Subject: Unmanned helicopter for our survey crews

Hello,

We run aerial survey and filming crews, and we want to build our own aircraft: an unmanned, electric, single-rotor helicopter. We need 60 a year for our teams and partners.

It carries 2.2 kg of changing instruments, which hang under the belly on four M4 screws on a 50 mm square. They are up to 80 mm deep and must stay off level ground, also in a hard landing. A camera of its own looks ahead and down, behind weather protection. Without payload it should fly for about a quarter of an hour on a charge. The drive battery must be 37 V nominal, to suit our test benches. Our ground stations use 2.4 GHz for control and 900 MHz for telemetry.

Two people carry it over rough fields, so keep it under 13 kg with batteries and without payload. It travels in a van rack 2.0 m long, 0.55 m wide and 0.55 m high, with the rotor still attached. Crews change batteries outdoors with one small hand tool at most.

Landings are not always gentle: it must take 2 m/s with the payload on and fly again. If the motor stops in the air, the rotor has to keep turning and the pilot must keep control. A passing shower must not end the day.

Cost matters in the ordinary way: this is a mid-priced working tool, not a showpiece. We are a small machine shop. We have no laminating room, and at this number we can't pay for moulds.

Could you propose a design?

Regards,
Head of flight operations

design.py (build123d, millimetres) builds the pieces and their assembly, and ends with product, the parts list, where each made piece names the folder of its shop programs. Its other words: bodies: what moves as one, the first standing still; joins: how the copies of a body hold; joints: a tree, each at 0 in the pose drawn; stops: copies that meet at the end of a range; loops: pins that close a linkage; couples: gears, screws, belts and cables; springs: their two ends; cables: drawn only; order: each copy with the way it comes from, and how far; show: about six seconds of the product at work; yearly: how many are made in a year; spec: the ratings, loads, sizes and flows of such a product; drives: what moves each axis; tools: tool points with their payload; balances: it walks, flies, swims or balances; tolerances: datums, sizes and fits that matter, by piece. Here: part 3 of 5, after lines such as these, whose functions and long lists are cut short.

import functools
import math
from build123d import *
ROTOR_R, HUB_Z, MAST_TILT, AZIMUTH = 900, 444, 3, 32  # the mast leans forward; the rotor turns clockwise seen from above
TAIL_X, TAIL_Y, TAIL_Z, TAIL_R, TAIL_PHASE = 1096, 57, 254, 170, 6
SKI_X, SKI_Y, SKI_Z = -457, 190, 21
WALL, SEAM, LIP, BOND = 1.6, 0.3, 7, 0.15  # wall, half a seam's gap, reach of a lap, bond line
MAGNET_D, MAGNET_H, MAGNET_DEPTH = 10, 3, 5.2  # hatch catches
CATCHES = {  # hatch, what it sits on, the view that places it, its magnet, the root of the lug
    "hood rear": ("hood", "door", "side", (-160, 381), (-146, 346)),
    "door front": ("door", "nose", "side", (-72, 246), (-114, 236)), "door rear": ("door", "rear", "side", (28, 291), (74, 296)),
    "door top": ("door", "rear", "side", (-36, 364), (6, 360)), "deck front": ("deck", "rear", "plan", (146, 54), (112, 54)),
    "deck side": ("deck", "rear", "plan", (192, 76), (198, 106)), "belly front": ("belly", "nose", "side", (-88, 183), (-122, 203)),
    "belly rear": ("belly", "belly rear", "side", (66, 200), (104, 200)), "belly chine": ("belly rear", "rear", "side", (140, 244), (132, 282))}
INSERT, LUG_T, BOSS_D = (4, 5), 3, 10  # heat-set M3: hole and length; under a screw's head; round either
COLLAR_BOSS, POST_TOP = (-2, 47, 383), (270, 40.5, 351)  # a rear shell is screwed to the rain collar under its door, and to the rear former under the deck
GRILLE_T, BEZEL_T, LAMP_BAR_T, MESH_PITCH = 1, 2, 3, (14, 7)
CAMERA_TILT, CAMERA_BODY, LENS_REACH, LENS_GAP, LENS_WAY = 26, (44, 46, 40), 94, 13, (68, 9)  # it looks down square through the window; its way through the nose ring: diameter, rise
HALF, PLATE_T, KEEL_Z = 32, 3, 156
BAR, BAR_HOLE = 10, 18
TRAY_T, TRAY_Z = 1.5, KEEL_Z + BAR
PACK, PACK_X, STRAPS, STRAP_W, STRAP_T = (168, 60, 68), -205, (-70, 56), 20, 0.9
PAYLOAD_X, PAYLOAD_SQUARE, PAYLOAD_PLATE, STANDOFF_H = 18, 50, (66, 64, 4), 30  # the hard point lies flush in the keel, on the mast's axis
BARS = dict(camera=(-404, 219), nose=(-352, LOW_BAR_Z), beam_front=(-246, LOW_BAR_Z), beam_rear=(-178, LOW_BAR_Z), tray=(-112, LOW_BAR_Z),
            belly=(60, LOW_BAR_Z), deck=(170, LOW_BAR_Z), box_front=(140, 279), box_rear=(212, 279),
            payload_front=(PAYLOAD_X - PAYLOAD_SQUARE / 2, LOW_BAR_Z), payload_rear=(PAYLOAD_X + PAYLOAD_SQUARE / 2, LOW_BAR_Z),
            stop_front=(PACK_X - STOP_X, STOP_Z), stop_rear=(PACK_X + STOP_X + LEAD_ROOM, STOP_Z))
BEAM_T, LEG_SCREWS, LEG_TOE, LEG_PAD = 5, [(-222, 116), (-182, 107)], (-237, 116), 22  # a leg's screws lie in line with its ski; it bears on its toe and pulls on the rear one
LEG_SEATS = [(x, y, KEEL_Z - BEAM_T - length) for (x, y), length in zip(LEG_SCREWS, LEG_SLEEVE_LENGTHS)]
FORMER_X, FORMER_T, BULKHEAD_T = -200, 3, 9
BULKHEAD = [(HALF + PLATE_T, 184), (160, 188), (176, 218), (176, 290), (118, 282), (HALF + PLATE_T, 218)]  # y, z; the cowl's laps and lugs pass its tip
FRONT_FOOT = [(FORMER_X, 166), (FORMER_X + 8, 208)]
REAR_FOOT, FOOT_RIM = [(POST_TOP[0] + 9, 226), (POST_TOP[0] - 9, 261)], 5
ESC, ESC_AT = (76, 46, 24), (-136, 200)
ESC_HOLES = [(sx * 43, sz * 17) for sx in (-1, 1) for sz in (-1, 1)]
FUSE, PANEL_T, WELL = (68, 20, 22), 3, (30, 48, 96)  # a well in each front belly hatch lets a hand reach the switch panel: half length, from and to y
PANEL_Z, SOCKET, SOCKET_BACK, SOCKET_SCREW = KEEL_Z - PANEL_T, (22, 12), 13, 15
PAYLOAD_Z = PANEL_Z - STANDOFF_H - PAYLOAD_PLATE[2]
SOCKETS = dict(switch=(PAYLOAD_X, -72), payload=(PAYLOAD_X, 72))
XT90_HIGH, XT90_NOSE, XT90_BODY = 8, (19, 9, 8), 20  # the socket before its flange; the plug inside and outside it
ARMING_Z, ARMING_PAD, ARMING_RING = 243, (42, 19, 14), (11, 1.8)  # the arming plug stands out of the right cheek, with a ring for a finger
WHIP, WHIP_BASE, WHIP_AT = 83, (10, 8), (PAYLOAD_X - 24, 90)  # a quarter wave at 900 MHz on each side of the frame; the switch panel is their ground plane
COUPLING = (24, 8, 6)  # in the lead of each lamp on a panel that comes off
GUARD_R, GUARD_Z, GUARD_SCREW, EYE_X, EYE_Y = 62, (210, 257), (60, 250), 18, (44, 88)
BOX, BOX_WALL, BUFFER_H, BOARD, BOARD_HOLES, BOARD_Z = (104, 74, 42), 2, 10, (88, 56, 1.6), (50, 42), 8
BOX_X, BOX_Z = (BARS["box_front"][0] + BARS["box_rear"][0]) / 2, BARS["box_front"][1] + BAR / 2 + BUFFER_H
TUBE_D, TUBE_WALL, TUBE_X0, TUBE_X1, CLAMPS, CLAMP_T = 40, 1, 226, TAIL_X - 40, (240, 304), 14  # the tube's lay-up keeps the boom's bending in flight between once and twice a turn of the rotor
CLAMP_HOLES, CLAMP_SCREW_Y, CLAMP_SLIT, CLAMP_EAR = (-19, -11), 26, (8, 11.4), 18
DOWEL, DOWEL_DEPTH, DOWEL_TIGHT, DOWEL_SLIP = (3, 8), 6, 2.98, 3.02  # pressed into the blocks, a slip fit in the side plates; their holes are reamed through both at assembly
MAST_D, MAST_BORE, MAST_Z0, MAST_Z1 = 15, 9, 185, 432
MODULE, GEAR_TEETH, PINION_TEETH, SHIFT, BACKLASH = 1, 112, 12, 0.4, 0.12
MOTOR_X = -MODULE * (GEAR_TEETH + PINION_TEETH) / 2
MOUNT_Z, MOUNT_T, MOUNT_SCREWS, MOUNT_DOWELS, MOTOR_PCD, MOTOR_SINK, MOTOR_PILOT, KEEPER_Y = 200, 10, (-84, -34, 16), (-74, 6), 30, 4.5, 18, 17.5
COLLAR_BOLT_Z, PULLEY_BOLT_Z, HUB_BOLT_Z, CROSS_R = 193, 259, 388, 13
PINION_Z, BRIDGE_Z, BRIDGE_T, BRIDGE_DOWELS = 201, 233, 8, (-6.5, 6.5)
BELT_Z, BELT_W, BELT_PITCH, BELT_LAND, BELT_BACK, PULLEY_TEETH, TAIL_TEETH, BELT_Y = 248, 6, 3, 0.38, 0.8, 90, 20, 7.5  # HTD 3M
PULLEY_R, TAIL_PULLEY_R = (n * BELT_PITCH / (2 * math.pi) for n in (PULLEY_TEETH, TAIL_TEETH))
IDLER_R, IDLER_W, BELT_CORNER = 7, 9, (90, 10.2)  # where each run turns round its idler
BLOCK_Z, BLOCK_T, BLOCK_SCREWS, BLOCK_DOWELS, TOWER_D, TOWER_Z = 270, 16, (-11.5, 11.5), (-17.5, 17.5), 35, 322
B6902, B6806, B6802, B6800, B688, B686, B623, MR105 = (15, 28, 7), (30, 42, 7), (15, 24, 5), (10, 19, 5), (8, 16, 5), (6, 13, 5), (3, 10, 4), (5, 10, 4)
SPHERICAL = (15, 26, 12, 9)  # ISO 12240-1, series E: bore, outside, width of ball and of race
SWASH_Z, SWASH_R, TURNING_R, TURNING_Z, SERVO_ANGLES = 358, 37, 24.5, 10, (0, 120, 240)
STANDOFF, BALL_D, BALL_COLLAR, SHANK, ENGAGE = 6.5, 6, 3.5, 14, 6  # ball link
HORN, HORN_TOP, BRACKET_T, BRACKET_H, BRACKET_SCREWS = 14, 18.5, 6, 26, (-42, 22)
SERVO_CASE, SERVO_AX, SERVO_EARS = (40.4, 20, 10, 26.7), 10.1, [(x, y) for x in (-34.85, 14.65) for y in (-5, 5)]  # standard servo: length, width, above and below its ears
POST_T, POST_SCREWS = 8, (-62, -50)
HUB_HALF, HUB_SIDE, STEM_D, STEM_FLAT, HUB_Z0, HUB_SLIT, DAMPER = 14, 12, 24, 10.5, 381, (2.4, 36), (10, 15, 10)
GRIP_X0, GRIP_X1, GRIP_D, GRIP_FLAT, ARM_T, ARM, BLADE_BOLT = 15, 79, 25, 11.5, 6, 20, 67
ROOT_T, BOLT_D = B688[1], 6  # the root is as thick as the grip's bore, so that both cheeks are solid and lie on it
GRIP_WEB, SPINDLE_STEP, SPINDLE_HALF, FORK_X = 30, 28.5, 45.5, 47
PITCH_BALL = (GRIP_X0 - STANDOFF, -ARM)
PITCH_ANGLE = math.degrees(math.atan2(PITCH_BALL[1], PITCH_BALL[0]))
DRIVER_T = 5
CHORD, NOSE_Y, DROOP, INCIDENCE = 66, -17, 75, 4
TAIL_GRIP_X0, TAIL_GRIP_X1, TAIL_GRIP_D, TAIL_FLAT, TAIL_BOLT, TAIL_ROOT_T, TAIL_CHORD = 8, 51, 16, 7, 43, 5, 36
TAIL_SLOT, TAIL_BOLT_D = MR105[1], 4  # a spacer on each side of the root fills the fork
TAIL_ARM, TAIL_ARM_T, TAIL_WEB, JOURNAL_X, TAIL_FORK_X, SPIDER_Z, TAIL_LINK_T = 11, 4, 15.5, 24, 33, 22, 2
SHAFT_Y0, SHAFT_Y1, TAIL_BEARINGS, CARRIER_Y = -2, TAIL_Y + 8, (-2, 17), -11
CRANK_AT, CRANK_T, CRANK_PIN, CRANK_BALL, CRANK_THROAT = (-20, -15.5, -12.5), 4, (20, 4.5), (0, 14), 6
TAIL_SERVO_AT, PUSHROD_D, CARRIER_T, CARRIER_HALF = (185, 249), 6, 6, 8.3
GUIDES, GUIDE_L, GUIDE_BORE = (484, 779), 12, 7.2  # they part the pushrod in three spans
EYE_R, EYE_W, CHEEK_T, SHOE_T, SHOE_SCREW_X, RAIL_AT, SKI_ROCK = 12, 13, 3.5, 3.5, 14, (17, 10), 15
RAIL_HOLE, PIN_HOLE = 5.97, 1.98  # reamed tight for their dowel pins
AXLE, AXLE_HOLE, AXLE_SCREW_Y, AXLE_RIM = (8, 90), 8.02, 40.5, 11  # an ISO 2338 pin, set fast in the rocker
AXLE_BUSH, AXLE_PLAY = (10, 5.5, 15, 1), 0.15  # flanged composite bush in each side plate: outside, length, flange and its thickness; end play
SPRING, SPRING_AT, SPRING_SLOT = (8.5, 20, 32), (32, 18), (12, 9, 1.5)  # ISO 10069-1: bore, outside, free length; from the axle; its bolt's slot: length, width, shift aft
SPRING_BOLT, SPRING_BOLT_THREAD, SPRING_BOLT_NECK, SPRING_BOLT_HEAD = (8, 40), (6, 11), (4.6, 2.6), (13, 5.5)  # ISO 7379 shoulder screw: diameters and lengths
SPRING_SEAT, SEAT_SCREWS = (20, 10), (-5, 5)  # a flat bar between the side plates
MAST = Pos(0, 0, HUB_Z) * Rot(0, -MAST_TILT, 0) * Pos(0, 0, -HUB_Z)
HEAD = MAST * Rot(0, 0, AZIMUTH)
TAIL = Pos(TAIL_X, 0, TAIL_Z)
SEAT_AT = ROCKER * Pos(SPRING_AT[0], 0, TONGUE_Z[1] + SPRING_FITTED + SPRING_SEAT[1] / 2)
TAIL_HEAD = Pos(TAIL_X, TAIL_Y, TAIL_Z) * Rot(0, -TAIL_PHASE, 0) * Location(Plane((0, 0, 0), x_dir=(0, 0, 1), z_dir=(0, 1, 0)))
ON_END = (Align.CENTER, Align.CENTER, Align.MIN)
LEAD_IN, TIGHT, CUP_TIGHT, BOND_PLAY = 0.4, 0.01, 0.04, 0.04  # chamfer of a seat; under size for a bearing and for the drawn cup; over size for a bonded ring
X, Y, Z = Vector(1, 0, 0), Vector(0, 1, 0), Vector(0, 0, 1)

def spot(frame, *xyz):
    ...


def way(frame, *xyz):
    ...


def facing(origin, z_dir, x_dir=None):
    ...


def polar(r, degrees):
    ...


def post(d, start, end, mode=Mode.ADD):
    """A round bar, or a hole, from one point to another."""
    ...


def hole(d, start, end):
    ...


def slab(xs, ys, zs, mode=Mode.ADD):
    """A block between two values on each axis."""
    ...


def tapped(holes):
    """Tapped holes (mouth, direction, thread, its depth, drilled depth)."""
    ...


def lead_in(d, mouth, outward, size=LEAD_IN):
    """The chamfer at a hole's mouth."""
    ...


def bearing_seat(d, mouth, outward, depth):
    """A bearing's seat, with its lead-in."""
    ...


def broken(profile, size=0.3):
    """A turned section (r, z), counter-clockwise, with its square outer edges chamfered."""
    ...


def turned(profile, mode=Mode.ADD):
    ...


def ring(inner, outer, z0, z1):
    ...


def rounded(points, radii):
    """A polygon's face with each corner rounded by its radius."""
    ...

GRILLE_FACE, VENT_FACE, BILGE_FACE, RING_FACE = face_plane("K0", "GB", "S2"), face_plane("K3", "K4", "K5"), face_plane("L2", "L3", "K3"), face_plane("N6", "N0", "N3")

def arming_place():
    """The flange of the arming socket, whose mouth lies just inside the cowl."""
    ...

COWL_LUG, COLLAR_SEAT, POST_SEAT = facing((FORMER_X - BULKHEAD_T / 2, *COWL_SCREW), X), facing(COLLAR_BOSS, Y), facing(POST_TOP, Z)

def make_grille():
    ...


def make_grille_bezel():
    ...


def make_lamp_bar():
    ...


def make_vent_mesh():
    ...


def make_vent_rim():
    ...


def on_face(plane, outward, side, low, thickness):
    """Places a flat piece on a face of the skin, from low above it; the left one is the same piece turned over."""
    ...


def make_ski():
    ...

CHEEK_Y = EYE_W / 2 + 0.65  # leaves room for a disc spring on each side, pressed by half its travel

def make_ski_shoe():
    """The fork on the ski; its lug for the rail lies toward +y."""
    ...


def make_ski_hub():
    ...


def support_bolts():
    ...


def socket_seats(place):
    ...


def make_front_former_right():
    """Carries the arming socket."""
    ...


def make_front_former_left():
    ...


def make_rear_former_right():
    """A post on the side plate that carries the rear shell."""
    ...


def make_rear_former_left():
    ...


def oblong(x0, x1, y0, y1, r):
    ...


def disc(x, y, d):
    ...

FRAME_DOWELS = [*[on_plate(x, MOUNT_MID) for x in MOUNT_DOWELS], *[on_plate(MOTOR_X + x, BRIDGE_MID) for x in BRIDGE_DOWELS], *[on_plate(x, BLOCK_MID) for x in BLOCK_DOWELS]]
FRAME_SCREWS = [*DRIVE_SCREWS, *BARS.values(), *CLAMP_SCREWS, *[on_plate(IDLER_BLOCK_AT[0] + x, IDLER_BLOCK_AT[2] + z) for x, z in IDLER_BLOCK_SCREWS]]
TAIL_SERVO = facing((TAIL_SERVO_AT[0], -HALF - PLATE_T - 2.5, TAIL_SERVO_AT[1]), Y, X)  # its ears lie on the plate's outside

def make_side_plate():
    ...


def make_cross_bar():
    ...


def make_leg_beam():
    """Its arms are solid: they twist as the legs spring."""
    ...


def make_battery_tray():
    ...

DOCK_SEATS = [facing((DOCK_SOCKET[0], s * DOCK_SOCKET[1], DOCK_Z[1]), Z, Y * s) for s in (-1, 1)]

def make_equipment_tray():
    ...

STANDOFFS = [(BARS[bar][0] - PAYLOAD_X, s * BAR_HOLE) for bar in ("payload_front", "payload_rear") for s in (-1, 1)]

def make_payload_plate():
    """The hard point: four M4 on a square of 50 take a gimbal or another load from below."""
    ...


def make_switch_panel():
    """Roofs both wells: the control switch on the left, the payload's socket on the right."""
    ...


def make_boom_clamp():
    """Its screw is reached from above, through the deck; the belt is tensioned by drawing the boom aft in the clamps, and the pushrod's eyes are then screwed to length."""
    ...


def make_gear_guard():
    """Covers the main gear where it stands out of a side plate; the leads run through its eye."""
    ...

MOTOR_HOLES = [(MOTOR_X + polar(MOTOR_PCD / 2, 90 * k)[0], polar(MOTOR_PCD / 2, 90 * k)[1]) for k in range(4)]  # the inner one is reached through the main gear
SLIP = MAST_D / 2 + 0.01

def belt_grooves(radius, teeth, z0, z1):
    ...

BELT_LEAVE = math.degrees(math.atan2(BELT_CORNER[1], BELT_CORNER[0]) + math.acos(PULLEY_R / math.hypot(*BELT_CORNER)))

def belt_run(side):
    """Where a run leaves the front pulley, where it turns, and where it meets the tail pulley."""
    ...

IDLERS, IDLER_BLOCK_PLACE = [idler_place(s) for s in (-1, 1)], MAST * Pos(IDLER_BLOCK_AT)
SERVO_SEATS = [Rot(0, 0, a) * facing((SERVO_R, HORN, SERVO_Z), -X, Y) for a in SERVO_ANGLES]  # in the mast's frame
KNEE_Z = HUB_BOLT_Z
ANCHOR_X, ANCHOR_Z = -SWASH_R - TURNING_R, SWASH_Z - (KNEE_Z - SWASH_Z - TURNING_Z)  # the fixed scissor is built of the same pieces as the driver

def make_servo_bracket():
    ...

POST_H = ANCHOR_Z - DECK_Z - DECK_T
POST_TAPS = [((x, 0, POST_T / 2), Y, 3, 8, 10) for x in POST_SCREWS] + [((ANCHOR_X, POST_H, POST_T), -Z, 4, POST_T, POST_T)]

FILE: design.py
def make_scissor_post():
    """Carries the arm that keeps the fixed ring from turning."""
    x1, r = POST_SCREWS[1], 5.5
    with BuildPart() as stand:
        with BuildSketch():
            add(rounded([(ANCHOR_X - r, 0), (x1 + r, 0), (x1 + r, 14), (ANCHOR_X + r, POST_H - 8), (ANCHOR_X + r, POST_H + r), (ANCHOR_X - r, POST_H + r)], [0, 0, 5, 12, 5, 5]))
        extrude(amount=POST_T)
        tapped(POST_TAPS)
    return stand.part


FIXED_ANGLES = (*SERVO_ANGLES, 180)
FIXED_TAPS = [((*polar(SWASH_R - STANDOFF, a), 0), (*polar(-1, a), 0), 2.5, 6.8, 8) for a in FIXED_ANGLES]


def make_fixed_ring():
    with BuildPart() as fixed:
        with BuildSketch(Plane.XY.offset(-5.5)) as outline:
            Circle(24)
            for a in FIXED_ANGLES:
                with Locations(Rot(0, 0, a) * Pos((SWASH_R - STANDOFF) / 2, 0)):
                    Rectangle(SWASH_R - STANDOFF, 7)
            fillet([v for v in outline.vertices() if abs(math.hypot(v.X, v.Y) - 24) < 0.01 and 3 < min(abs(Vector(v.X, v.Y).dot(Vector(polar(1, a + 90)))) for a in SERVO_ANGLES) < 4], 4.5)
            Circle(B6806[1] / 2 - 1.5, mode=Mode.SUBTRACT)
        extrude(amount=9)
        bearing_seat(B6806[1] + BOND_PLAY, (0, 0, 3.5), Z, B6806[2])
        tapped(FIXED_TAPS)
    return fixed.part


TURNING_FLAT = TURNING_R - STANDOFF
TURNING_ANGLES = (PITCH_ANGLE, PITCH_ANGLE + 180, 0)
RACE_R, RACE_HALF, SPIGOT_R = (SPHERICAL[1] + BOND_PLAY) / 2, SPHERICAL[3] / 2, (B6806[0] - BOND_PLAY) / 2
TURNING_BLANK = broken([(RACE_R, -RACE_HALF), (SPIGOT_R, -RACE_HALF), (SPIGOT_R, 3.5), (16.5, 3.5), (16.5, 6.5), (18.6, 6.5), (18.6, 13.5), (11.5, 13.5), (11.5, RACE_HALF), (RACE_R, RACE_HALF)])
TURNING_TAPS = [((*polar(TURNING_FLAT, a), TURNING_Z), (*polar(-1, a), 0), 2.5, 7.5, 7.5) for a in TURNING_ANGLES]


def make_turning_ring():
    with BuildPart() as turning:
        turned(TURNING_BLANK)
        for a in TURNING_ANGLES:
            with Locations(Rot(0, 0, a) * Pos(TURNING_FLAT + 2, 0, TURNING_Z)):
                Box(4, 20, 8, mode=Mode.SUBTRACT)
        tapped(TURNING_TAPS)
    return turning.part


DRIVER_Y = STEM_FLAT + 0.5
SCISSOR_BUSH = broken([(2.05, 0), (2.98, 0), (2.98, DRIVER_T + 0.7), (4.5, DRIVER_T + 0.7), (4.5, DRIVER_T + 1.7), (2.05, DRIVER_T + 1.7)], 0.2)
CLIP_Z = DRIVER_Y + DRIVER_T + 0.1
SCISSOR_PIN = [(0, -4), (3.2, -4), (3.5, -3.7), (3.5, DRIVER_Y - 0.1), (1.98, DRIVER_Y - 0.1), (1.98, CLIP_Z), (1.6, CLIP_Z), (1.6, CLIP_Z + 0.7), (1.98, CLIP_Z + 0.7), (1.98, CLIP_Z + 1.8), (1.7, CLIP_Z + 2.1), (0, CLIP_Z + 2.1)]
SCISSOR_TAPS = [((3.5, 0, 0), -X, 2.5, 7.5, 7.5)]


def make_scissor_arm():
    with BuildPart() as arm:
        with BuildSketch():
            add(rounded([(-5.5, -5.8), (TURNING_R + 4, -3.8), (TURNING_R + 4, 3.8), (-5.5, 5.8)], [5, 3.5, 3.5, 5]))
            add([disc(0, 0, 6), disc(TURNING_R, 0, 4)], mode=Mode.SUBTRACT)
        extrude(amount=DRIVER_T)
    return arm.part


def make_scissor_bush():
    with BuildPart() as bush:
        turned(SCISSOR_BUSH)
    return bush.part


def make_scissor_pin():
    with BuildPart() as pin:
        turned(SCISSOR_PIN)
        tapped(SCISSOR_TAPS)
    return pin.part


# ================================================================ main head
HUB_BLANK = broken([(SLIP, HUB_Z0 - HUB_Z), (STEM_D / 2, HUB_Z0 - HUB_Z), (STEM_D / 2, -HUB_SIDE), (17, -HUB_SIDE), (17, HUB_SIDE), (0, HUB_SIDE), (0, MAST_Z1 - HUB_Z + 1), (SLIP, MAST_Z1 - HUB_Z + 1)])
SPINDLE_END = [(B6800[0] / 2, SPINDLE_STEP), (B688[0] / 2, SPINDLE_STEP), (B688[0] / 2, SPINDLE_HALF), (0, SPINDLE_HALF)]
SPINDLE = broken([(r, -z) for r, z in SPINDLE_END[::-1]] + SPINDLE_END)
DAMPER_BUSH = broken(ring(DAMPER[0] + 0.03, DAMPER[1] - 0.02, 0, DAMPER[2]))
SPINDLE_TAPS = [((0, 0, s * SPINDLE_HALF), Z * -s, 5, 13, 16) for s in (-1, 1)]


def make_rotor_hub():
    """Its bolt passes through the mast and draws the slit stem tight on it."""
    z = HUB_BOLT_Z - HUB_Z
    with BuildPart() as hub:
        turned(HUB_BLANK)
        for s in (-1, 1):
            slab((s * HUB_HALF, s * 20), (-20, 20), (-HUB_SIDE, 20), Mode.SUBTRACT)
            slab((-20, 20), (s * HUB_SIDE, s * 20), (-HUB_SIDE, 20), Mode.SUBTRACT)
            bearing_seat(DAMPER[1], (s * HUB_HALF, 0, 0), X * s, DAMPER[2])
            slab((-20, 20), (s * STEM_FLAT, s * 20), (-80, z + 8), Mode.SUBTRACT)  # seats of the driver and of the nut
        hole(DAMPER[0] + 1, (-20, 0, 0), (20, 0, 0))
        hole(4.1, (0, -20, z), (0, 20, z))
        with BuildSketch(Plane.YZ):
            with Locations((0, HUB_Z0 - HUB_Z)):
                SlotOverall(2 * HUB_SLIT[1], HUB_SLIT[0], rotation=90)
        extrude(amount=STEM_D, both=True, mode=Mode.SUBTRACT)
    return hub.part


def make_head_damper():
    """A hard damper: the spindle teeters by under half a degree, so that a sagging blade stays clear of the boom."""
    with BuildPart() as damper:
        turned(DAMPER_BUSH)
    return damper.part


def make_spindle():
    with BuildPart() as spindle:
        turned(SPINDLE)
        tapped(SPINDLE_TAPS)
    return spindle.part


def grip_blank(x0, x1, d, arm, arm_t, inner, outer, web, web_bore, relief=0):
    """A blade grip as turned, along z from the rotor's centre: the arm is milled from its flange. inner, outer: its bearings; the relief frees the first one's inner ring."""
    r0, r1, seat = (inner[1] - TIGHT) / 2, (outer[1] - TIGHT) / 2, x0 + inner[2]
    shoulder = [(web_bore / 2, seat + 1), (relief / 2, seat + 1), (relief / 2, seat)] if relief else [(web_bore / 2, seat)]
    return broken([(r0, seat), (r0, x0), (arm + 4.5, x0), (arm + 4.5, x0 + arm_t), (d / 2, x0 + arm_t), (d / 2, x1), (r1, x1), (r1, web)]) + [(web_bore / 2, web), *shoulder]


GRIP_BLANK = grip_blank(GRIP_X0, GRIP_X1, GRIP_D, ARM, ARM_T, B6800, B688, GRIP_WEB, 12, 16)
TAIL_GRIP_BLANK = grip_blank(TAIL_GRIP_X0, TAIL_GRIP_X1, TAIL_GRIP_D, TAIL_ARM, TAIL_ARM_T, MR105, MR105, TAIL_WEB, 8)
GRIP_TAPS = [((0, ARM, GRIP_X0), Z, 2.5, ARM_T, ARM_T)]
TAIL_GRIP_TAPS = [((0, -TAIL_ARM, TAIL_GRIP_X0), Z, 2, TAIL_ARM_T, TAIL_ARM_T)]
ALONG_BLADE = facing((0, 0, 0), X, Z)  # a grip's own z lies along the blade, its x along the shaft


def arm_outline(d, y):
    """A grip's arm: a collar round the barrel that tapers to the eye at y."""
    collar, tip = d / 2 + 0.5, 3 + 0.05 * abs(y)
    lean = math.degrees(math.asin((collar - tip) / abs(y)))
    (ax, ay), (bx, by), s = polar(collar, lean), polar(tip, lean), math.copysign(1, y)
    return Face(Wire([Edge.make_three_point_arc((-ax, s * ay), (0, -s * collar), (ax, s * ay)), Edge.make_line((ax, s * ay), (bx, y + s * by)),
                      Edge.make_three_point_arc((bx, y + s * by), (0, y + s * tip), (-bx, y + s * by)), Edge.make_line((-bx, y + s * by), (-ax, s * ay))]))


def grip(blank, taps, d, flat, fork, slot, bolt, bolt_d):
    (_, y, x0), _, _, arm_t, _ = taps[0]
    with BuildPart() as piece:
        turned(blank)
        with BuildSketch(Plane.XY.offset(x0)):
            Circle(40)
            add(arm_outline(d, y), mode=Mode.SUBTRACT)
        extrude(amount=arm_t, mode=Mode.SUBTRACT)
        slab((-slot / 2, slot / 2), (-20, 20), (fork, 100), Mode.SUBTRACT)
        for s in (-1, 1):
            slab((s * flat, s * 20), (-20, 20), (fork, 100), Mode.SUBTRACT)
        hole(bolt_d + 0.1, (-20, 0, bolt), (20, 0, bolt))
        tapped(taps)
    return piece.part


def make_main_grip():
    return grip(GRIP_BLANK, GRIP_TAPS, GRIP_D, GRIP_FLAT, FORK_X, ROOT_T, BLADE_BOLT, BOLT_D)


def make_tail_grip():
    return grip(TAIL_GRIP_BLANK, TAIL_GRIP_TAPS, TAIL_GRIP_D, TAIL_FLAT, TAIL_FORK_X, TAIL_SLOT, TAIL_BOLT, TAIL_BOLT_D)


# ================================================================ tail
CASE_X0, CASE_X1, CASE_R, CASE_FLOOR, CASE_SEAT = -62, 10, 24, -33, TUBE_X1 - TAIL_X
CASE_SPIGOT = TUBE_D / 2 - TUBE_WALL - 0.05  # bonded into the boom tube
CASE_BLANK = broken([(16, CASE_X0), (CASE_SPIGOT, CASE_X0), (CASE_SPIGOT, CASE_SEAT), (20.5, CASE_SEAT), (20.5, CASE_SEAT + 4), (CASE_R, CASE_SEAT + 10), (CASE_R, CASE_X1 - 6), (CASE_R - 3, CASE_X1),
                     (0, CASE_X1), (0, CASE_FLOOR), (16, CASE_FLOOR)])
CASE_TAPS = [(CRANK_AT, -Z, 3, 9, 9)]
CHEEKS = (TAIL_BEARINGS[0] + B686[2], TAIL_BEARINGS[1])  # the pulley runs between them


def make_tail_case():
    with BuildPart() as case:
        revolve(Face(Wire.make_polygon([(x, 0, r) for r, x in CASE_BLANK])), Axis.X)
        extrude(Pos(0, 0, -30) * oblong(-38, 30, *CHEEKS, 5.2), 60, dir=Z, mode=Mode.SUBTRACT)
        room = [(-38, -40), (30, -40), (30, TAIL_BEARINGS[0] - 1), (-10, TAIL_BEARINGS[0] - 1), (-10, 12), (-38, 12)]
        extrude(Pos(0, 0, CRANK_AT[2]) * rounded(room, [0, 0, 0, 0, 0, 5.2]), 40, dir=Z, mode=Mode.SUBTRACT)  # for crank and carrier
        slab((-40, 30), (TAIL_BEARINGS[1] + B686[2], 30), (-30, 30), Mode.SUBTRACT)
        bearing_seat(B686[1] - TIGHT, (0, TAIL_BEARINGS[1] + B686[2], 0), Y, TAIL_BEARINGS[1] + B686[2] - TAIL_BEARINGS[0])
        hole(11, (0, -4, 0), (0, 0, 0))
        tapped(CASE_TAPS)
    return case.part


TAIL_SHAFT = broken(ring(3.2, 6, SHAFT_Y0, SHAFT_Y1), 0.2)
PULLEY_SET_Y, SHAFT_FLAT = 14.2, 2.7
TAIL_HUB = broken([(0, -JOURNAL_X), (2.5, -JOURNAL_X), (2.5, -TAIL_GRIP_X0), (3.2, -TAIL_GRIP_X0), (3.2, -7), (7, -7), (7, 7), (3.2, 7), (3.2, TAIL_GRIP_X0), (2.5, TAIL_GRIP_X0), (2.5, JOURNAL_X), (0, JOURNAL_X)], 0.2)
TAIL_HUB_TAPS = [((0, 0, s * JOURNAL_X), Z * -s, 3, 9, 11) for s in (-1, 1)] + [((0, -7, 0), Y, 3, 5, 5)]


def make_tail_shaft():
    with BuildPart() as shaft:
        turned(TAIL_SHAFT)
        for y in (PULLEY_SET_Y, TAIL_Y):  # flats for the set screws
            slab((-4, 4), (SHAFT_FLAT, 4), (y - 2.1, y + 2.1), Mode.SUBTRACT)
    return shaft.part


def make_tail_hub():
    with BuildPart() as hub:
        turned(TAIL_HUB)
        hole(6, (-8, 0, 0), (8, 0, 0))
        tapped(TAIL_HUB_TAPS)
    return hub.part


SPIDER_T = 5
SPIDER_TAPS = [((s * TAIL_GRIP_X0, s * TAIL_ARM, 0), X * s, 2, TAIL_ARM_T, TAIL_ARM_T) for s in (-1, 1)] + [((0, 0, SPIDER_T / 2), -Z, 3, SPIDER_T, SPIDER_T)]


def make_spider():
    x0, x1, y = TAIL_GRIP_X0, TAIL_GRIP_X0 + TAIL_ARM_T, TAIL_ARM + 3
    half = [(x1, -2), (x1, y), (x0, y), (x0, 4.5)]
    with BuildPart() as spider:
        with BuildSketch():
            add(rounded(half + [(-a, -b) for a, b in half], [4, 0, 0, 2.2] * 2))
        extrude(amount=SPIDER_T / 2, both=True)
        tapped(SPIDER_TAPS)
    return spider.part


def make_tail_link():
    with BuildPart() as link:
        with BuildSketch():
            add([oblong(0, SPIDER_Z, -1.8, 1.8, 0), disc(0, 0, 6), disc(SPIDER_Z, 0, 6)])  # waisted, to pass the hub at full pitch
            add([disc(0, 0, 3), disc(SPIDER_Z, 0, 3)], mode=Mode.SUBTRACT)
        extrude(amount=TAIL_LINK_T)
    return link.part


ROD_Y0, ROD_Y1 = CARRIER_Y - B623[2] / 2 - 2, TAIL_Y + SPIDER_Z + SPIDER_T / 2 + 5
ROD_THREADS, PITCH_ROD_PROFILE = (10, 12), broken([(0, ROD_Y0), (1.5, ROD_Y0), (1.5, ROD_Y1), (0, ROD_Y1)])


def make_pitch_rod():
    with BuildPart() as rod:
        turned(PITCH_ROD_PROFILE)
    return rod.part


CARRIER_SLOT = (2.06, 2.1)


def make_carrier():
    """Holds the pitch rod's bearing; the crank's two pins run in its slots, above and below the axis, so that the rod is not bent."""
    with BuildPart() as carrier:
        with BuildSketch(Plane.XY.offset(-CARRIER_T / 2)):
            RectangleRounded(14, 2 * CARRIER_HALF, 2)
            Circle(4.2, mode=Mode.SUBTRACT)
        extrude(amount=CARRIER_T)
        bearing_seat(B623[1] - TIGHT, (0, 0, CARRIER_T / 2), Z, (CARRIER_T + B623[2]) / 2)
        for s in (-1, 1):
            slab((-10, 10), (s * (CARRIER_HALF - CARRIER_SLOT[1]), s * 10), (-CARRIER_SLOT[0] / 2, CARRIER_SLOT[0] / 2), Mode.SUBTRACT)
    return carrier.part


CRANK_PLAY = 0.1
CRANK_H = -2 * (CRANK_AT[2] + CRANK_PLAY)
CRANK_TAPS = [((*CRANK_BALL, 0), Z, 2.5, CRANK_T, CRANK_T)]


def crank_blank():
    (px, py), by = CRANK_PIN, CRANK_BALL[1]
    with BuildPart() as crank:
        with BuildSketch():
            add(rounded([(-4.5, -5.4), (px + 2.6, py - 2.4), (px + 2.6, py + 2.8), (3.5, py + 0.5), (3.5, by + 3.2), (-3.5, by + 3.2)], [4, 2.2, 2.2, 3.2, 3, 3]))
            Circle(2, mode=Mode.SUBTRACT)
        extrude(amount=CRANK_H)
        slab((-10, 10), (py + 4, 30), (CRANK_T, CRANK_H), Mode.SUBTRACT)
    return crank.part


def make_crank():
    """A yoke on a long hub."""
    blank = crank_blank()
    with BuildPart() as crank:
        add(blank)
        slab((CRANK_THROAT, 30), (-10, 10), (CRANK_T, CRANK_H - CRANK_T), Mode.SUBTRACT)
        hole(PIN_HOLE, (*CRANK_PIN, 0), (*CRANK_PIN, CRANK_H))
        tapped(CRANK_TAPS)
    return crank.part


PUSH_FRONT = spot(TAIL_SERVO, 0, -HORN, HORN_TOP + STANDOFF)
PUSH_REAR = spot(TAIL * Pos(CRANK_AT), *CRANK_BALL, CRANK_PLAY + CRANK_T + STANDOFF)
PUSHROD = (PUSH_REAR - PUSH_FRONT).length - 2 * SHANK
PUSHROD_TAPS = [((0, 0, 0), Z, 2.5, 8, 10), ((0, 0, PUSHROD), -Z, 2.5, 8, 10)]


def make_pushrod():
    with BuildPart() as rod:
        Cylinder(PUSHROD_D / 2, PUSHROD, align=ON_END)
        tapped(PUSHROD_TAPS)
    return rod.part


def rod_guide(x):
    """A ring that is bonded into the boom tube, with a flared eye for the pushrod; the belt runs through the rest."""
    rod = PUSH_FRONT + (PUSH_REAR - PUSH_FRONT) * ((x - PUSH_FRONT.X) / (PUSH_REAR.X - PUSH_FRONT.X))
    eye, outside = Vector(rod.Y, rod.Z - TAIL_Z), TUBE_D - 2 * TUBE_WALL - 0.2
    with BuildPart() as guide:
        with BuildSketch():
            Circle(outside / 2)
            Circle(outside / 2 - WALL, mode=Mode.SUBTRACT)
            with Locations(eye):
                Circle(GUIDE_BORE / 2 + WALL)
            with Locations(Rot(0, 0, math.degrees(math.atan2(eye.Y, eye.X))) * Pos(eye.length, 0)):
                Rectangle(outside / 2 - 0.8 - eye.length, 4, align=(Align.MIN, Align.CENTER))
        extrude(amount=GUIDE_L / 2, both=True)
        hole(GUIDE_BORE, eye - Z * GUIDE_L, eye + Z * GUIDE_L)
        for s in (-1, 1):
            lead_in(GUIDE_BORE, eye + Z * (s * GUIDE_L / 2), Z * s, 0.7)
    return guide.part


def make_rod_guide_front():
    return rod_guide(GUIDES[0])


def make_rod_guide_rear():
    return rod_guide(GUIDES[1])


# ================================================================ bought pieces
def lathe_piece(profile):
    with BuildPart() as piece:
        turned(profile)
    return piece.part


def screw(kind, d, length):
    head, high = {"cap": ({2: 3.8, 2.5: 4.5, 3: 5.5, 4: 7, 5: 8.5}.get(d), d), "button": (1.9 * d, 0.55 * d), "flat": (2.24 * d, 0), "pan": (1.9 * d, 0.8 * d), "set": (d, 0)}[kind]
    top = {"cap": [(d / 2, 0), (head / 2, 0), (head / 2, 0.9 * high), (0.45 * head, high)], "flat": [(d / 2, -0.62 * d), (head / 2, 0)], "set": [(d / 2, 0)]}.get(
        kind, [(d / 2, 0), (head / 2, 0), (head / 2, 0.2 * high), (0.4 * head, 0.7 * high), (0.22 * head, high)])
    with BuildPart() as piece:
        turned([(0, -length), (0.38 * d, -length), (d / 2, 0.12 * d - length), *top, (0, high)])
        with BuildSketch(Plane.XY.offset(high)):
            RegularPolygon({"cap": 0.46, "set": 0.28}.get(kind, 0.36) * d, 6)
        extrude(amount=-0.45 * d, mode=Mode.SUBTRACT)
    return piece.part


def nut(d, flats, high, collar=0):
    with BuildPart() as piece:
        with BuildSketch():
            RegularPolygon(flats / 2, 6, major_radius=False)
        extrude(amount=high)
        if collar:
            post(0.92 * flats, (0, 0, high), (0, 0, high + collar))
        hole(d, (0, 0, -1), (0, 0, 10))
    return piece.part


def bearing(bore, outside, width):
    """Its inner and outer ring."""
    split = bore + 0.32 * (outside - bore)
    return lathe_piece(ring(bore, split, 0, width)), lathe_piece(ring(split + 0.1, outside, 0, width))


def thrust_bearing(bore, outside, width):
    """Its housing washer with the balls, and its shaft washer with the shim behind it."""
    return (lathe_piece(ring(bore + 0.3, outside, 0, width - 1.5)),
            lathe_piece([(bore / 2, width - 1.5), (outside / 2 - 0.15, width - 1.5), (outside / 2 - 0.15, width), (0.64 * bore, width), (0.64 * bore, width + 0.5), (bore / 2, width + 0.5)]))


def dowel(d, length):
    return lathe_piece(broken([(0, 0), (d / 2, 0), (d / 2, length), (0, length)], 0.1 * d))


def stud(length):
    return lathe_piece(broken([(0, -length), (1.25, -length), (1.25, 0), (0, 0)]))


def shoulder_screw(d, shoulder, length, thread):
    with BuildPart() as piece:
        turned([(0, -thread), (d / 2, -thread), (d / 2, 0), (shoulder / 2 - 0.02, 0), (shoulder / 2 - 0.02, length), (shoulder / 2 + 1, length), (shoulder / 2 + 1, length + 1.8), (0, length + 1.8)])
        with BuildSketch(Plane.XY.offset(length + 1.8)):
            RegularPolygon(0.45 * d, 6)
        extrude(amount=-1.4, mode=Mode.SUBTRACT)
    return piece.part


def unit(size, radius=3):
    with BuildPart() as piece:
        Box(*size, align=ON_END)
        fillet(piece.edges().filter_by(Axis.Z), radius)
    return piece.part


def make_link_eye():
    """The shank points to +x, the ball's bore lies on z."""
    with BuildPart() as eye:
        Cylinder(4.5, 3.2)
        add(Solid.make_cone(1.6, 2.5, 3, Plane((3.5, 0, 0), z_dir=X)))
        post(5, (6.5, 0, 0), (SHANK, 0, 0))
        Sphere(BALL_D / 2 + 0.03, mode=Mode.SUBTRACT)
        hole(2.5, (SHANK - 7.5, 0, 0), (SHANK, 0, 0))
    return eye.part


def make_link_ball():
    with BuildPart() as ball:
        Sphere(BALL_D / 2)
        turned([(0, -STANDOFF), (2.5, -STANDOFF), (2.5, 1 - STANDOFF), (1.8, 2.5 - STANDOFF), (1.8, BALL_COLLAR), (0, BALL_COLLAR)])
        hole(2.55, (0, 0, -8), (0, 0, 8))
    return ball.part


def make_swash_ball():
    with BuildPart() as ball:
        Sphere(11)
        Box(30, 30, SPHERICAL[2], mode=Mode.INTERSECT)
        hole(SPHERICAL[0] + 0.05, (0, 0, -8), (0, 0, 8))
    return ball.part


def make_swash_race():
    with BuildPart() as race:
        Cylinder(SPHERICAL[1] / 2, SPHERICAL[3])
        Sphere(11.03, mode=Mode.SUBTRACT)
    return race.part


def make_servo_case():
    """The ears' underside lies on z = 0, the output on the z axis."""
    length, width, above, below = SERVO_CASE
    with BuildPart() as case:
        extrude(Pos(0, 0, -below) * oblong(SERVO_AX - length, SERVO_AX, -width / 2, width / 2, 2), above + below, dir=Z)
        extrude(oblong(SERVO_AX - length - 7, SERVO_AX + 7, -width / 2, width / 2, 1.6), 2.5, dir=Z)
        post(13, (0, 0, above), (0, 0, above + 1.6))
        hole(6, (0, 0, above - 2), (0, 0, above + 2))
        for x, y in SERVO_EARS:
            hole(3.4, (x, y, -1), (x, y, 3))
    return case.part


def make_servo_horn():
    with BuildPart() as horn:
        post(5.9, (0, 0, SERVO_CASE[2] - 1.9), (0, 0, 14))
        extrude(Pos(0, 0, HORN_TOP - 6) * rounded([(5, -5.2), (5, 5.2), (-HORN - 3.2, 3), (-HORN - 3.2, -3)], [4.4, 4.4, 2.8, 2.8]), 6, dir=Z)
        hole(2.5, (-HORN, 0, 10), (-HORN, 0, 20))
    return horn.part


MOTOR_SHAFT = BRIDGE_Z + B686[2] - MOUNT_Z


def make_motor_stator():
    with BuildPart() as stator:
        turned([(3.05, -56), (22.5, -56), (22.5, -9), (28, -9), (28, -3), (25, 0), (MOTOR_PILOT / 2 - 0.01, 0), (MOTOR_PILOT / 2 - 0.01, 2), (7.2, 2), (7.2, 0), (3.05, 0)])
        for x, y in MOTOR_HOLES:
            hole(4, (x - MOTOR_X, y, -7), (x - MOTOR_X, y, 0))
    return stator.part


def make_motor_rotor():
    with BuildPart() as bell:
        turned([(0, -66), (20, -66), (28, -60), (28, -9.5), (23, -9.5), (23, -56.2), (3, -56.2), (3, MOTOR_SHAFT), (0, MOTOR_SHAFT)])
        with PolarLocations(14, 6):
            with Locations((0, 0, -62)):
                Cylinder(4.5, 11.6, mode=Mode.SUBTRACT)
        slab((2.5, 4), (-4, 4), (0.5, 8), Mode.SUBTRACT)
    return bell.part


def make_tail_pulley():
    a, b = BELT_Y - BELT_W / 2 - 0.4, BELT_Y + BELT_W / 2 + 0.4
    r = TAIL_PULLEY_R - BELT_LAND
    with BuildPart() as pulley:
        turned([(3, CHEEKS[0]), (4, CHEEKS[0]), (4, a - 0.8), (11, a - 0.8), (11, a), (r, a), (r, b), (11, b), (11, b + 0.8), (6.5, b + 0.8), (6.5, CHEEKS[1] - 0.3), (4, CHEEKS[1] - 0.3), (4, CHEEKS[1]), (3, CHEEKS[1])])
        belt_grooves(TAIL_PULLEY_R, TAIL_TEETH, a, b)
        hole(3, (0, 0, PULLEY_SET_Y), (0, 8, PULLEY_SET_Y))
    return pulley.part


def make_idler_core():
    return lathe_piece(ring(3, 5.5, -IDLER_W / 2, IDLER_W / 2))


def make_idler():
    a, b = IDLER_W / 2 - 0.3, BELT_W / 2 + 0.4
    return lathe_piece([(2.8, -a), (IDLER_R + 2, -a), (IDLER_R + 2, -b), (IDLER_R, -b), (IDLER_R, b), (IDLER_R + 2, b), (IDLER_R + 2, a), (2.8, a)])


def make_tail_belt():
    """Drawn by its corded back, its teeth simplified; each run takes a quarter twist in the boom."""
    def section(centre, outward, across):
        return Wire.make_polygon([centre + outward * o + across * (a * BELT_W / 2) for o, a in ((-BELT_LAND + 0.02, -1), (BELT_BACK - 0.02, -1), (BELT_BACK - 0.02, 1), (-BELT_LAND + 0.02, 1))])
    up = way(MAST, 0, 0, 1)
    def on_pulley(s):
        return section(belt_run(s)[0], way(MAST, *polar(1, s * BELT_LEAVE), 0), up)
    with BuildPart() as belt:
        revolve(Face(on_pulley(1)), Axis(MAST.position, up), 360 - 2 * BELT_LEAVE)
        revolve(Face(section(belt_run(1)[2], Z, -Y)), Axis(TAIL.position, Y), 180)
        for s, idler in zip((-1, 1), IDLERS):
            start, corner, end = belt_run(s)
            axis, u, v = way(idler, 0, 0, 1), (corner - start).normalized(), (end - corner).normalized()
            meet, part = (idler.position - axis.cross(run) * (s * (IDLER_R + BELT_BACK)) for run in (u, v))
            first, last = (section(point, (idler.position - point).normalized(), axis) for point in (meet, part))
            add(Solid.make_loft([on_pulley(s), first]))
            revolve(Face(first), Axis(idler.position, axis * s), u.get_angle(v))
            lean = math.degrees(math.atan2(-axis.Y, axis.Z))
            turns = [(0.02, lean), *[(k / 10, lean + (90 - lean) * k / 10) for k in range(1, 10)], (0.98, 90), (1, 90)]
            add(Solid.make_loft([last] + [section(part + (end - part) * t, Vector(0, *polar(s, a)), Vector(0, *polar(1, a + 90))) for t, a in turns], ruled=True))
    return belt.part


def aerofoil(x, nose, chord, thickness, z, pitch, way=1):
    """A symmetric section across the blade; the chord runs toward +y from the nose, or back with way = -1."""
    half = lambda t: 5 * thickness * (0.2969 * math.sqrt(t) - 0.126 * t - 0.3516 * t ** 2 + 0.2843 * t ** 3 - 0.1015 * t ** 4) + 0.25 * t
    steps = (1, 0.75, 0.5, 0.3, 0.15, 0.05, 0.012)
    points = [Pos(0, 0, z) * Rot(-pitch, 0, 0) * Pos(x, nose + way * t * chord, s * half(t)) for t, s in [*[(t, 1) for t in steps], (0, 0), *[(t, -1) for t in steps[::-1]]]]
    points = [p.position for p in points]
    return Wire([Edge.make_spline(points, parameters=list(range(len(points)))), Edge.make_line(points[-1], points[0])])


def make_main_blade():
    sag = lambda r: -DROOP * (max(r - 100, 0) / (ROTOR_R - 100)) ** 2.8
    with BuildPart() as blade:
        add(Solid.make_loft([aerofoil(80, -12, 28, 9, 0, 0), aerofoil(104, -14, 38, 9, 0, 2), aerofoil(140, NOSE_Y, CHORD, 9, sag(140), INCIDENCE)], ruled=True))
        add(Solid.make_loft([aerofoil(r, NOSE_Y, CHORD, 9, sag(r), INCIDENCE) for r in range(140, 861, 90)]))
        add(Solid.make_loft([aerofoil(r, NOSE_Y + back, chord, t, sag(r), INCIDENCE) for r, back, chord, t in ((860, 0, CHORD, 9), (884, 7, 57, 7), (ROTOR_R - 1, 24, 36, 3))], ruled=True))
        extrude(Pos(0, 0, -ROOT_T / 2) * rounded([(BLADE_BOLT - 13, -13), (GRIP_X1 + 2, -13), (GRIP_X1 + 2, 13), (BLADE_BOLT - 13, 13)], [12, 0, 0, 12]), ROOT_T, dir=Z)
        add(Solid.make_loft([Wire.make_polygon([(x, -half, -t / 2), (x, half, -t / 2), (x, half, t / 2), (x, -half, t / 2)]) for x, half, t in ((GRIP_X1 + 2, 13, ROOT_T), (103, 9, 3))], ruled=True))
        hole(BOLT_D + 0.05, (BLADE_BOLT, 0, -9), (BLADE_BOLT, 0, 9))
    return blade.part


def make_tail_blade():
    with BuildPart() as blade:
        add(Solid.make_loft([aerofoil(r, nose, chord, t, 0, 0, -1) for r, nose, chord, t in
                             ((52, 7, 15, 4.4), (60, 10, 22, 4.6), (76, 13, TAIL_CHORD, 4.8), (TAIL_R - 6, 13, TAIL_CHORD, 4), (TAIL_R - 2, 10, TAIL_CHORD - 3, 2.5))], ruled=True))
        extrude(Pos(0, 0, -TAIL_ROOT_T / 2) * rounded([(TAIL_BOLT - 7, -7), (56, -7), (56, 7), (TAIL_BOLT - 7, 7)], [6.5, 2, 2, 6.5]), TAIL_ROOT_T, dir=Z)
        hole(TAIL_BOLT_D + 0.05, (TAIL_BOLT, 0, -9), (TAIL_BOLT, 0, 9))
    return blade.part


def make_speed_controller():
    with BuildPart() as controller:
        Box(*ESC[:2], ESC[2] - 7, align=ON_END)
        Box(ESC[0] + 18, ESC[1] - 4, 2, align=ON_END)
        with Locations((0, 0, ESC[2] - 7)), GridLocations(0, 6, 1, 8):
            Box(ESC[0], 2, 7, align=ON_END)
        for x, y in ESC_HOLES:
            hole(3.4, (x, y, -1), (x, y, 3))
    return controller.part


def plug_outline(gap=0):
    x, y = SOCKET[0] / 2 + gap, SOCKET[1] / 2 + gap
    return oblong(-x, x, -y, y, 1 + gap)


def panel_unit(high):
    """A flanged socket or switch: so high before the panel, with its terminals behind it."""
    with BuildPart() as piece:
        extrude(Pos(0, 0, -SOCKET_BACK) * plug_outline(), SOCKET_BACK + high, dir=Z)
        Box(2 * SOCKET_SCREW + 8, SOCKET[1] + 3, 2, align=ON_END)
        for s in (-1, 1):
            hole(3.4, (s * SOCKET_SCREW, 0, -1), (s * SOCKET_SCREW, 0, 3))
    return piece.part


def plug_nose():
    """The keyed part of an XT90 plug that enters its socket."""
    x, y, depth = XT90_NOSE[0] / 2, XT90_NOSE[1] / 2, XT90_NOSE[2]
    return Solid.extrude(Pos(0, 0, XT90_HIGH) * rounded([(-x, -y), (x, -y), (x, y), (-x, y)], [4, 0.5, 0.5, 4]), (0, 0, -depth))


def make_power_socket():
    with BuildPart() as socket:
        add(panel_unit(XT90_HIGH))
        add(plug_nose(), mode=Mode.SUBTRACT)
    return socket.part


def make_pack_plug():
    with BuildPart() as plug:
        add(plug_nose())
        extrude(Pos(0, 0, XT90_HIGH) * plug_outline(), XT90_BODY, dir=Z)
    return plug.part


def make_arming_plug():
    with BuildPart() as plug:
        add(make_pack_plug())
        extrude(Pos(0, 0, XT90_HIGH + WALL + 2) * plug_outline(3), 1.5, dir=Z)  # keeps rain out of the cowl's hole
        with Locations(facing((0, 0, XT90_HIGH + XT90_BODY + ARMING_RING[0] - 1), Y, Z)):
            Torus(*ARMING_RING)
    return plug.part


def make_lamp_coupling():
    """Socket and plug together, with the latch on top."""
    length, width, high = COUPLING
    with BuildPart() as coupling:
        Box(length, width, high, align=ON_END)
        slab((-6, 4), (-1.5, 1.5), (high, high + 2))
    return coupling.part

def make_modem_aerial():
    r, high = WHIP_BASE[0] / 2, WHIP_BASE[1]
    return lathe_piece([(0, -PANEL_T), (1.5, -PANEL_T), (1.5, 0), (r, 0), (r, high), (2, high + 3), (1.2, high + WHIP), (0, high + WHIP)])


def make_standoff():
    """Its tapped end stands on z = 0, its stud points up."""
    with BuildPart() as standoff:
        with BuildSketch():
            RegularPolygon(2.75, 6, major_radius=False)
        extrude(amount=STANDOFF_H)
        post(3, (0, 0, STANDOFF_H), (0, 0, STANDOFF_H + 8))
        hole(3, (0, 0, 0), (0, 0, 8))
    return standoff.part


def make_fuse_holder():
    with BuildPart() as holder:
        Box(*FUSE, align=ON_END)
        Box(ESC[0] + 18, FUSE[1] / 2, 2, align=ON_END)
        for x, _ in ESC_HOLES[::2]:
            hole(3.4, (x, 0, -1), (x, 0, 3))
    return holder.part


def strap(width, height):
    """Round the packs and their tray."""
    y, z0, z1 = width / 2, TRAY_Z, TRAY_Z + TRAY_T + height
    with BuildPart() as band:
        slab((-STRAP_W / 2, STRAP_W / 2), (-y - STRAP_T, y + STRAP_T), (z0 - STRAP_T, z1 + STRAP_T))
        slab((-STRAP_W, STRAP_W), (-y, y), (z0, z1), Mode.SUBTRACT)
    return band.part


def make_camera():
    """It stands on z = 0 and looks along -x."""
    length, _, high = CAMERA_BODY
    with BuildPart() as camera:
        Box(*CAMERA_BODY, align=ON_END)
        post(30, (-length / 2, 0, high / 2), (-LENS_REACH, 0, high / 2))
        post(38, (22 - LENS_REACH, 0, high / 2), (-LENS_REACH, 0, high / 2))
        hole(30, (3 - LENS_REACH, 0, high / 2), (-1 - LENS_REACH, 0, high / 2))
        for s in (-1, 1):
            hole(3, (0, s * BAR_HOLE, 0), (0, s * BAR_HOLE, 6))
    return camera.part


def make_buffer():
    return lathe_piece([(0, -6), (1.5, -6), (1.5, 0), (5, 0), (5, BUFFER_H), (1.5, BUFFER_H), (1.5, BUFFER_H - 5), (0, BUFFER_H - 5)])


def make_axle_bush():
    """Its flange lies on z = 0."""
    bore, (outside, length, flange, wall) = AXLE[0] + 0.04, AXLE_BUSH
    return lathe_piece([(bore / 2, wall - length), (outside / 2 - 0.2, wall - length), (outside / 2, wall - length + 0.6), (outside / 2, 0),
                        (flange / 2, 0), (flange / 2, wall), (bore / 2 + 0.5, wall), (bore / 2, wall - 0.5)])


def make_spring_bolt():
    """Its shoulder ends on z = 0."""
    (d, length), (thread, reach), (neck, relief), (head, high) = SPRING_BOLT, SPRING_BOLT_THREAD, SPRING_BOLT_NECK, SPRING_BOLT_HEAD
    with BuildPart() as bolt:
        turned(broken([(0, -reach), (thread / 2, -reach), (thread / 2, -relief), (neck / 2, -relief), (neck / 2, 0), (d / 2, 0),
                       (d / 2, length), (head / 2, length), (head / 2, length + high), (0, length + high)]))
        with BuildSketch(Plane.XY.offset(length + high)):
            RegularPolygon(d / 4, 6, major_radius=False)
        extrude(amount=-0.6 * high, mode=Mode.SUBTRACT)
    return bolt.part


def make_clip():
    with BuildPart() as clip:
        turned(ring(3.2, 7, 0, 0.6))
        slab((0, 4), (-1.3, 1.3), (0, 1), Mode.SUBTRACT)
    return clip.part


def make_disc_spring():
    """It stands 0.9 high when free, and is drawn pressed to 0.75."""
    return lathe_piece([(4.1, 0.35), (8, 0), (8, 0.4), (4.1, 0.75)])


def o_ring(bore, cord):
    with BuildPart() as seal:
        Torus((bore + cord) / 2, cord / 2)
    return seal.part


def make_aerial():
    """Its 32 mm are a quarter wave at 2.4 GHz."""
    with BuildPart() as aerial:
        with BuildLine() as wire:
            ThreePointArc((0, 0, 0), (0.8, 0, -16), (6, 0, -31))
        with BuildSketch(Plane((0, 0, 0), z_dir=wire.line % 0)):
            Circle(0.7)
        sweep()
        post(5, (0, 0, -2), (0, 0, 4))
    return aerial.part


# ================================================================ places
SIDES, PAIR = (-1, 1), (0, 180)
SWASH = MAST * Pos(0, 0, SWASH_Z)
TURNING = HEAD * Pos(0, 0, SWASH_Z)
SERVOS = [MAST * seat for seat in SERVO_SEATS] + [TAIL_SERVO]
HORNS = [*SERVOS[:3], TAIL_SERVO * Rot(0, 0, 90)]
BLADES = [HEAD * Pos(0, 0, HUB_Z) * Rot(0, 0, a) for a in PAIR]
GRIPS = [blade * ALONG_BLADE for blade in BLADES]
TAIL_BLADES = [TAIL_HEAD * Rot(0, 0, a) for a in PAIR]
TAIL_GRIPS = [blade * ALONG_BLADE for blade in TAIL_BLADES]
TAIL_SHAFT_AT = TAIL_HEAD * Pos(0, 0, -TAIL_Y)
CRANK = TAIL * Pos(CRANK_AT)
DRIVERS = [HEAD * facing((0, DRIVER_Y, KNEE_Z), Y, X), MAST * facing((ANCHOR_X, DRIVER_Y, ANCHOR_Z), Y, X)]
KNEES = [HEAD * facing((TURNING_R, 0, KNEE_Z), Y, Z), MAST * facing((-SWASH_R, 0, ANCHOR_Z), Y, -Z)]
SKIS = [Pos(SKI_X, s * SKI_Y, 0) for s in SIDES]
SKI_HUBS = [facing((SKI_X, s * (SKI_Y + CHEEK_Y + CHEEK_T), SKI_Z), Y * s, X) for s in SIDES]
BOX_AT, ESC_PLACE = Pos(BOX_X, 0, BOX_Z), facing((ESC_AT[0], -HALF - PLATE_T, ESC_AT[1]), -Y, X)
SOCKET_PLACES = {name: facing((x, y, PANEL_Z), -Z, Y) for name, (x, y) in SOCKETS.items()}
HUB_NUT = HEAD * facing((0, -STEM_FLAT, HUB_BOLT_Z), -Y)
FUSE_PLACE = facing((ESC_AT[0], HALF + PLATE_T, ESC_AT[1] + ESC_HOLES[-1][1]), Y, X)
PLATE_Z = TRAY_Z + TRAY_T
PINION_AT = MAST * Pos(MOTOR_X, 0, PINION_Z) * Rot(0, 0, 180 / PINION_TEETH)
BALLS = [  # z runs from each ball's seat to its screw's head; two to a link, the two scissors' last
    *[place for a, horn in zip(SERVO_ANGLES, HORNS) for place in (horn * Pos(-HORN, 0, HORN_TOP + STANDOFF), SWASH * Rot(0, 0, a) * facing((SWASH_R, 0, 0), X))],
    *[place for a, blade in zip(TURNING_ANGLES, BLADES) for place in (blade * facing((*PITCH_BALL, 0), -X), TURNING * Rot(0, 0, a) * facing((TURNING_R, 0, TURNING_Z), X))],
    facing(PUSH_FRONT, Y), facing(PUSH_REAR, Z), TURNING * facing((TURNING_R, 0, TURNING_Z), X), SWASH * facing((-SWASH_R, 0, 0), -X)]
MATES = [BALLS[k ^ 1].position for k in range(12)] + [knee.position for knee in KNEES]
EYES = [facing(ball.position, (run := (mate - ball.position).normalized()).cross(way(ball, 0, 0, 1)).cross(run), run) for ball, mate in zip(BALLS, MATES)]
SERVO_ROD, PITCH_ROD = (round((MATES[k] - BALLS[k].position).length - 2 * (SHANK - ENGAGE)) for k in (0, 6))
CATCH_NAMES = [(name, side) for name in CATCHES for side in SIDES]


def flipped(place, side):
    """The same place on the left (-1) or right (1) side."""
    flip = lambda v: Vector(v.X, side * v.Y, v.Z)
    return facing(flip(place.position), flip(way(place, 0, 0, 1)), flip(way(place, 1, 0, 0)))


def in_eye(k):
    return EYES[k] * facing((SHANK - ENGAGE, 0, 0), -X)


def outside_plates(points, lift=0):
    return [facing((x, s * (HALF + PLATE_T + lift), z), Y * s) for s in SIDES for x, z in points]


def on_bars(bars, z, up):
    return [facing((BARS[bar][0], s * BAR_HOLE, z), Z * up) for bar in bars for s in SIDES]


GRILLE_OUT = math.copysign(1, GRILLE_FACE.z_dir.Y)
VENT_OUT = math.copysign(1, VENT_FACE.z_dir.Y)
HEAD_LAMPS = [on_face(GRILLE_FACE, GRILLE_OUT, s, -GRILLE_T - 3, 3) * Pos(126, 21, 0) for s in SIDES]
SHELL_SEATS = [flipped(seat, s) for seat in (COWL_LUG, COLLAR_SEAT, POST_SEAT) for s in SIDES]
POWER_SOCKETS = [*DOCK_SEATS, arming_place()]
SOCKET_SEATS = [seat for place in POWER_SOCKETS for seat in socket_seats(place)]
TOE_SEATS, HEEL_SEATS = ([facing((x, s * y, z), -Z) for s in SIDES] for x, y, z in LEG_SEATS)
SUPPORT_SEATS = [flipped(place, s) for s in SIDES for place in support_bolts()]
SPRING_PLACES = [SEAT_AT * facing((0, s * SPRING_AT[1], -SPRING_SEAT[1] / 2), -Z) for s in SIDES]
FORMER_EDGE = [Vector(FORMER_X, *p) for p in BULKHEAD[-2:]]
COUPLINGS = [  # head lamps' on the front formers, flank lamps' on the gear guards, the deck lamp's on the rear former's post; the board's lead comes to the end toward +x, or -x on the last
    *[flipped(facing((FORMER_EDGE[0] + FORMER_EDGE[1]) / 2, X.cross(FORMER_EDGE[0] - FORMER_EDGE[1]), X), s) for s in SIDES],
    *[MAST * facing((s * EYE_X, s * EYE_Y[1], 268), Y * s, X) for s in SIDES], facing((POST_TOP[0] + 6, HALF + PLATE_T, 320), -Y, -X)]

if __name__ == "__main__":
    bar, clamp, bracket, servo, horn, eye, ball = make_cross_bar(), make_boom_clamp(), make_servo_bracket(), make_servo_case(), make_servo_horn(), make_link_eye(), make_link_ball()
    plate, main_grip, tail_grip, blade, tail_blade, link = make_side_plate(), make_main_grip(), make_tail_grip(), make_main_blade(), make_tail_blade(), make_tail_link()
    grille, bezel, lamp_bar, vent_mesh, vent_rim = make_grille(), make_grille_bezel(), make_lamp_bar(), make_vent_mesh(), make_vent_rim()
    ski, shoe, ski_hub, pack_strap, pack, buffer = make_ski(), make_ski_shoe(), make_ski_hub(), strap(PACK[1], 2 * PACK[2]), unit(PACK, 4), make_buffer()
    b6902, b6806, b6800, b688, b686, b623, mr105 = (bearing(*size) for size in (B6902, B6806, B6800, B688, B686, B623, MR105))
    m4_washer, m4_nut = lathe_piece(ring(4.3, 9, 0, 0.8)), nut(4, 7, 3.2, 1.8)
    thrust, tail_thrust = thrust_bearing(*B688), thrust_bearing(*MR105)
    m3x10, m3x8, m3x6, m3x4, m3x5 = screw("cap", 3, 10), screw("button", 3, 8), screw("button", 3, 6), screw("button", 3, 4), screw("button", 3, 5)
    magnet, set_screw, ball_screw, thin_nut, lamp = dowel(MAGNET_D, MAGNET_H), screw("set", 3, 4), screw("cap", 2.5, 16), nut(3, 5.5, 1.5), unit((12, 5, 3), 1)
    insert, power_socket = lathe_piece(ring(3, INSERT[0], -INSERT[1], 0)), make_power_socket()
    sleeve = lambda bore, outside, length: lathe_piece(ring(bore, outside, 0, length))
    mast_bearings = [MAST * Pos(0, 0, z) for z in (MOUNT_Z, TOWER_Z - B6902[2])]
    grip_bearings = [g * Pos(0, 0, z) for g in GRIPS for z in (SPINDLE_HALF - 2 * B688[2], SPINDLE_HALF - B688[2])]
    tail_grip_bearings = [g * Pos(0, 0, z) for g in TAIL_GRIPS for z in (TAIL_GRIP_X0, JOURNAL_X - MR105[2])]
    tail_bearings = [TAIL_SHAFT_AT * Pos(0, 0, y) for y in TAIL_BEARINGS]
    assembly = Compound(children=[
        *[Location(Plane.XZ.offset(y)) * plate for y in (HALF, -HALF - PLATE_T)],  # Side plate
        *[Pos(x, 0, z) * Rot(0, -CAMERA_TILT * (name == "camera"), 0) * bar for name, (x, z) in BARS.items()],  # Cross bar
        *[place * m3x10 for place in outside_plates(FRAME_SCREWS)],  # Frame screw
        *[place * Pos(0, 0, -DOWEL[1]) * dowel(*DOWEL) for place in outside_plates(FRAME_DOWELS)],  # Frame dowel
        *[Pos(x, 0, TAIL_Z) * clamp for x in CLAMPS],  # Boom clamp
        *[Pos(x, CLAMP_SCREW_Y, TAIL_Z + CLAMP_EAR) * screw("cap", 4, 16) for x in CLAMPS],  # Clamp screw
        facing((TUBE_X0, 0, TAIL_Z), X, Z) * lathe_piece(ring(TUBE_D - 2 * TUBE_WALL, TUBE_D, 0, TUBE_X1 - TUBE_X0)),  # Boom tube-1
        Pos(0, 0, KEEL_Z - BEAM_T) * make_leg_beam(),  # Leg beam-1
        *[place * screw("cap", 3, 14) for place in on_bars(("beam_front", "beam_rear"), KEEL_Z - BEAM_T, -1)],  # Beam screw
        Pos(0, 0, TRAY_Z) * make_battery_tray(),  # Battery tray-1
        Pos(0, 0, TRAY_Z) * make_equipment_tray(),  # Equipment tray-1
        Pos(PAYLOAD_X, 0, PANEL_Z) * make_switch_panel(),  # Switch panel-1
        *[Pos(PAYLOAD_X + x, y, PANEL_Z - STANDOFF_H) * make_standoff() for x, y in STANDOFFS],  # Standoff
        Pos(PAYLOAD_X, 0, PAYLOAD_Z) * make_payload_plate(),  # Payload plate-1
        *[facing((PAYLOAD_X + x, y, PAYLOAD_Z), -Z) * screw("flat", 3, 10) for x, y in STANDOFFS],  # Payload plate screw
        *[place * m3x6 for place in on_bars(("nose", "tray", "belly", "deck"), PLATE_Z, 1)],  # Tray screw
        Location() * make_front_former_left(),  # Front former left-1
        Location() * make_front_former_right(),  # Front former right-1
        Location() * make_rear_former_left(),  # Rear former left-1
        Location() * make_rear_former_right(),  # Rear former right-1
        *[place * m3x6 for foot in (FRONT_FOOT, REAR_FOOT) for place in outside_plates(foot, FORMER_T)],  # Former screw
        *[MAST * Rot(0, 0, a) * make_gear_guard() for a in PAIR[::-1]],  # Gear guard
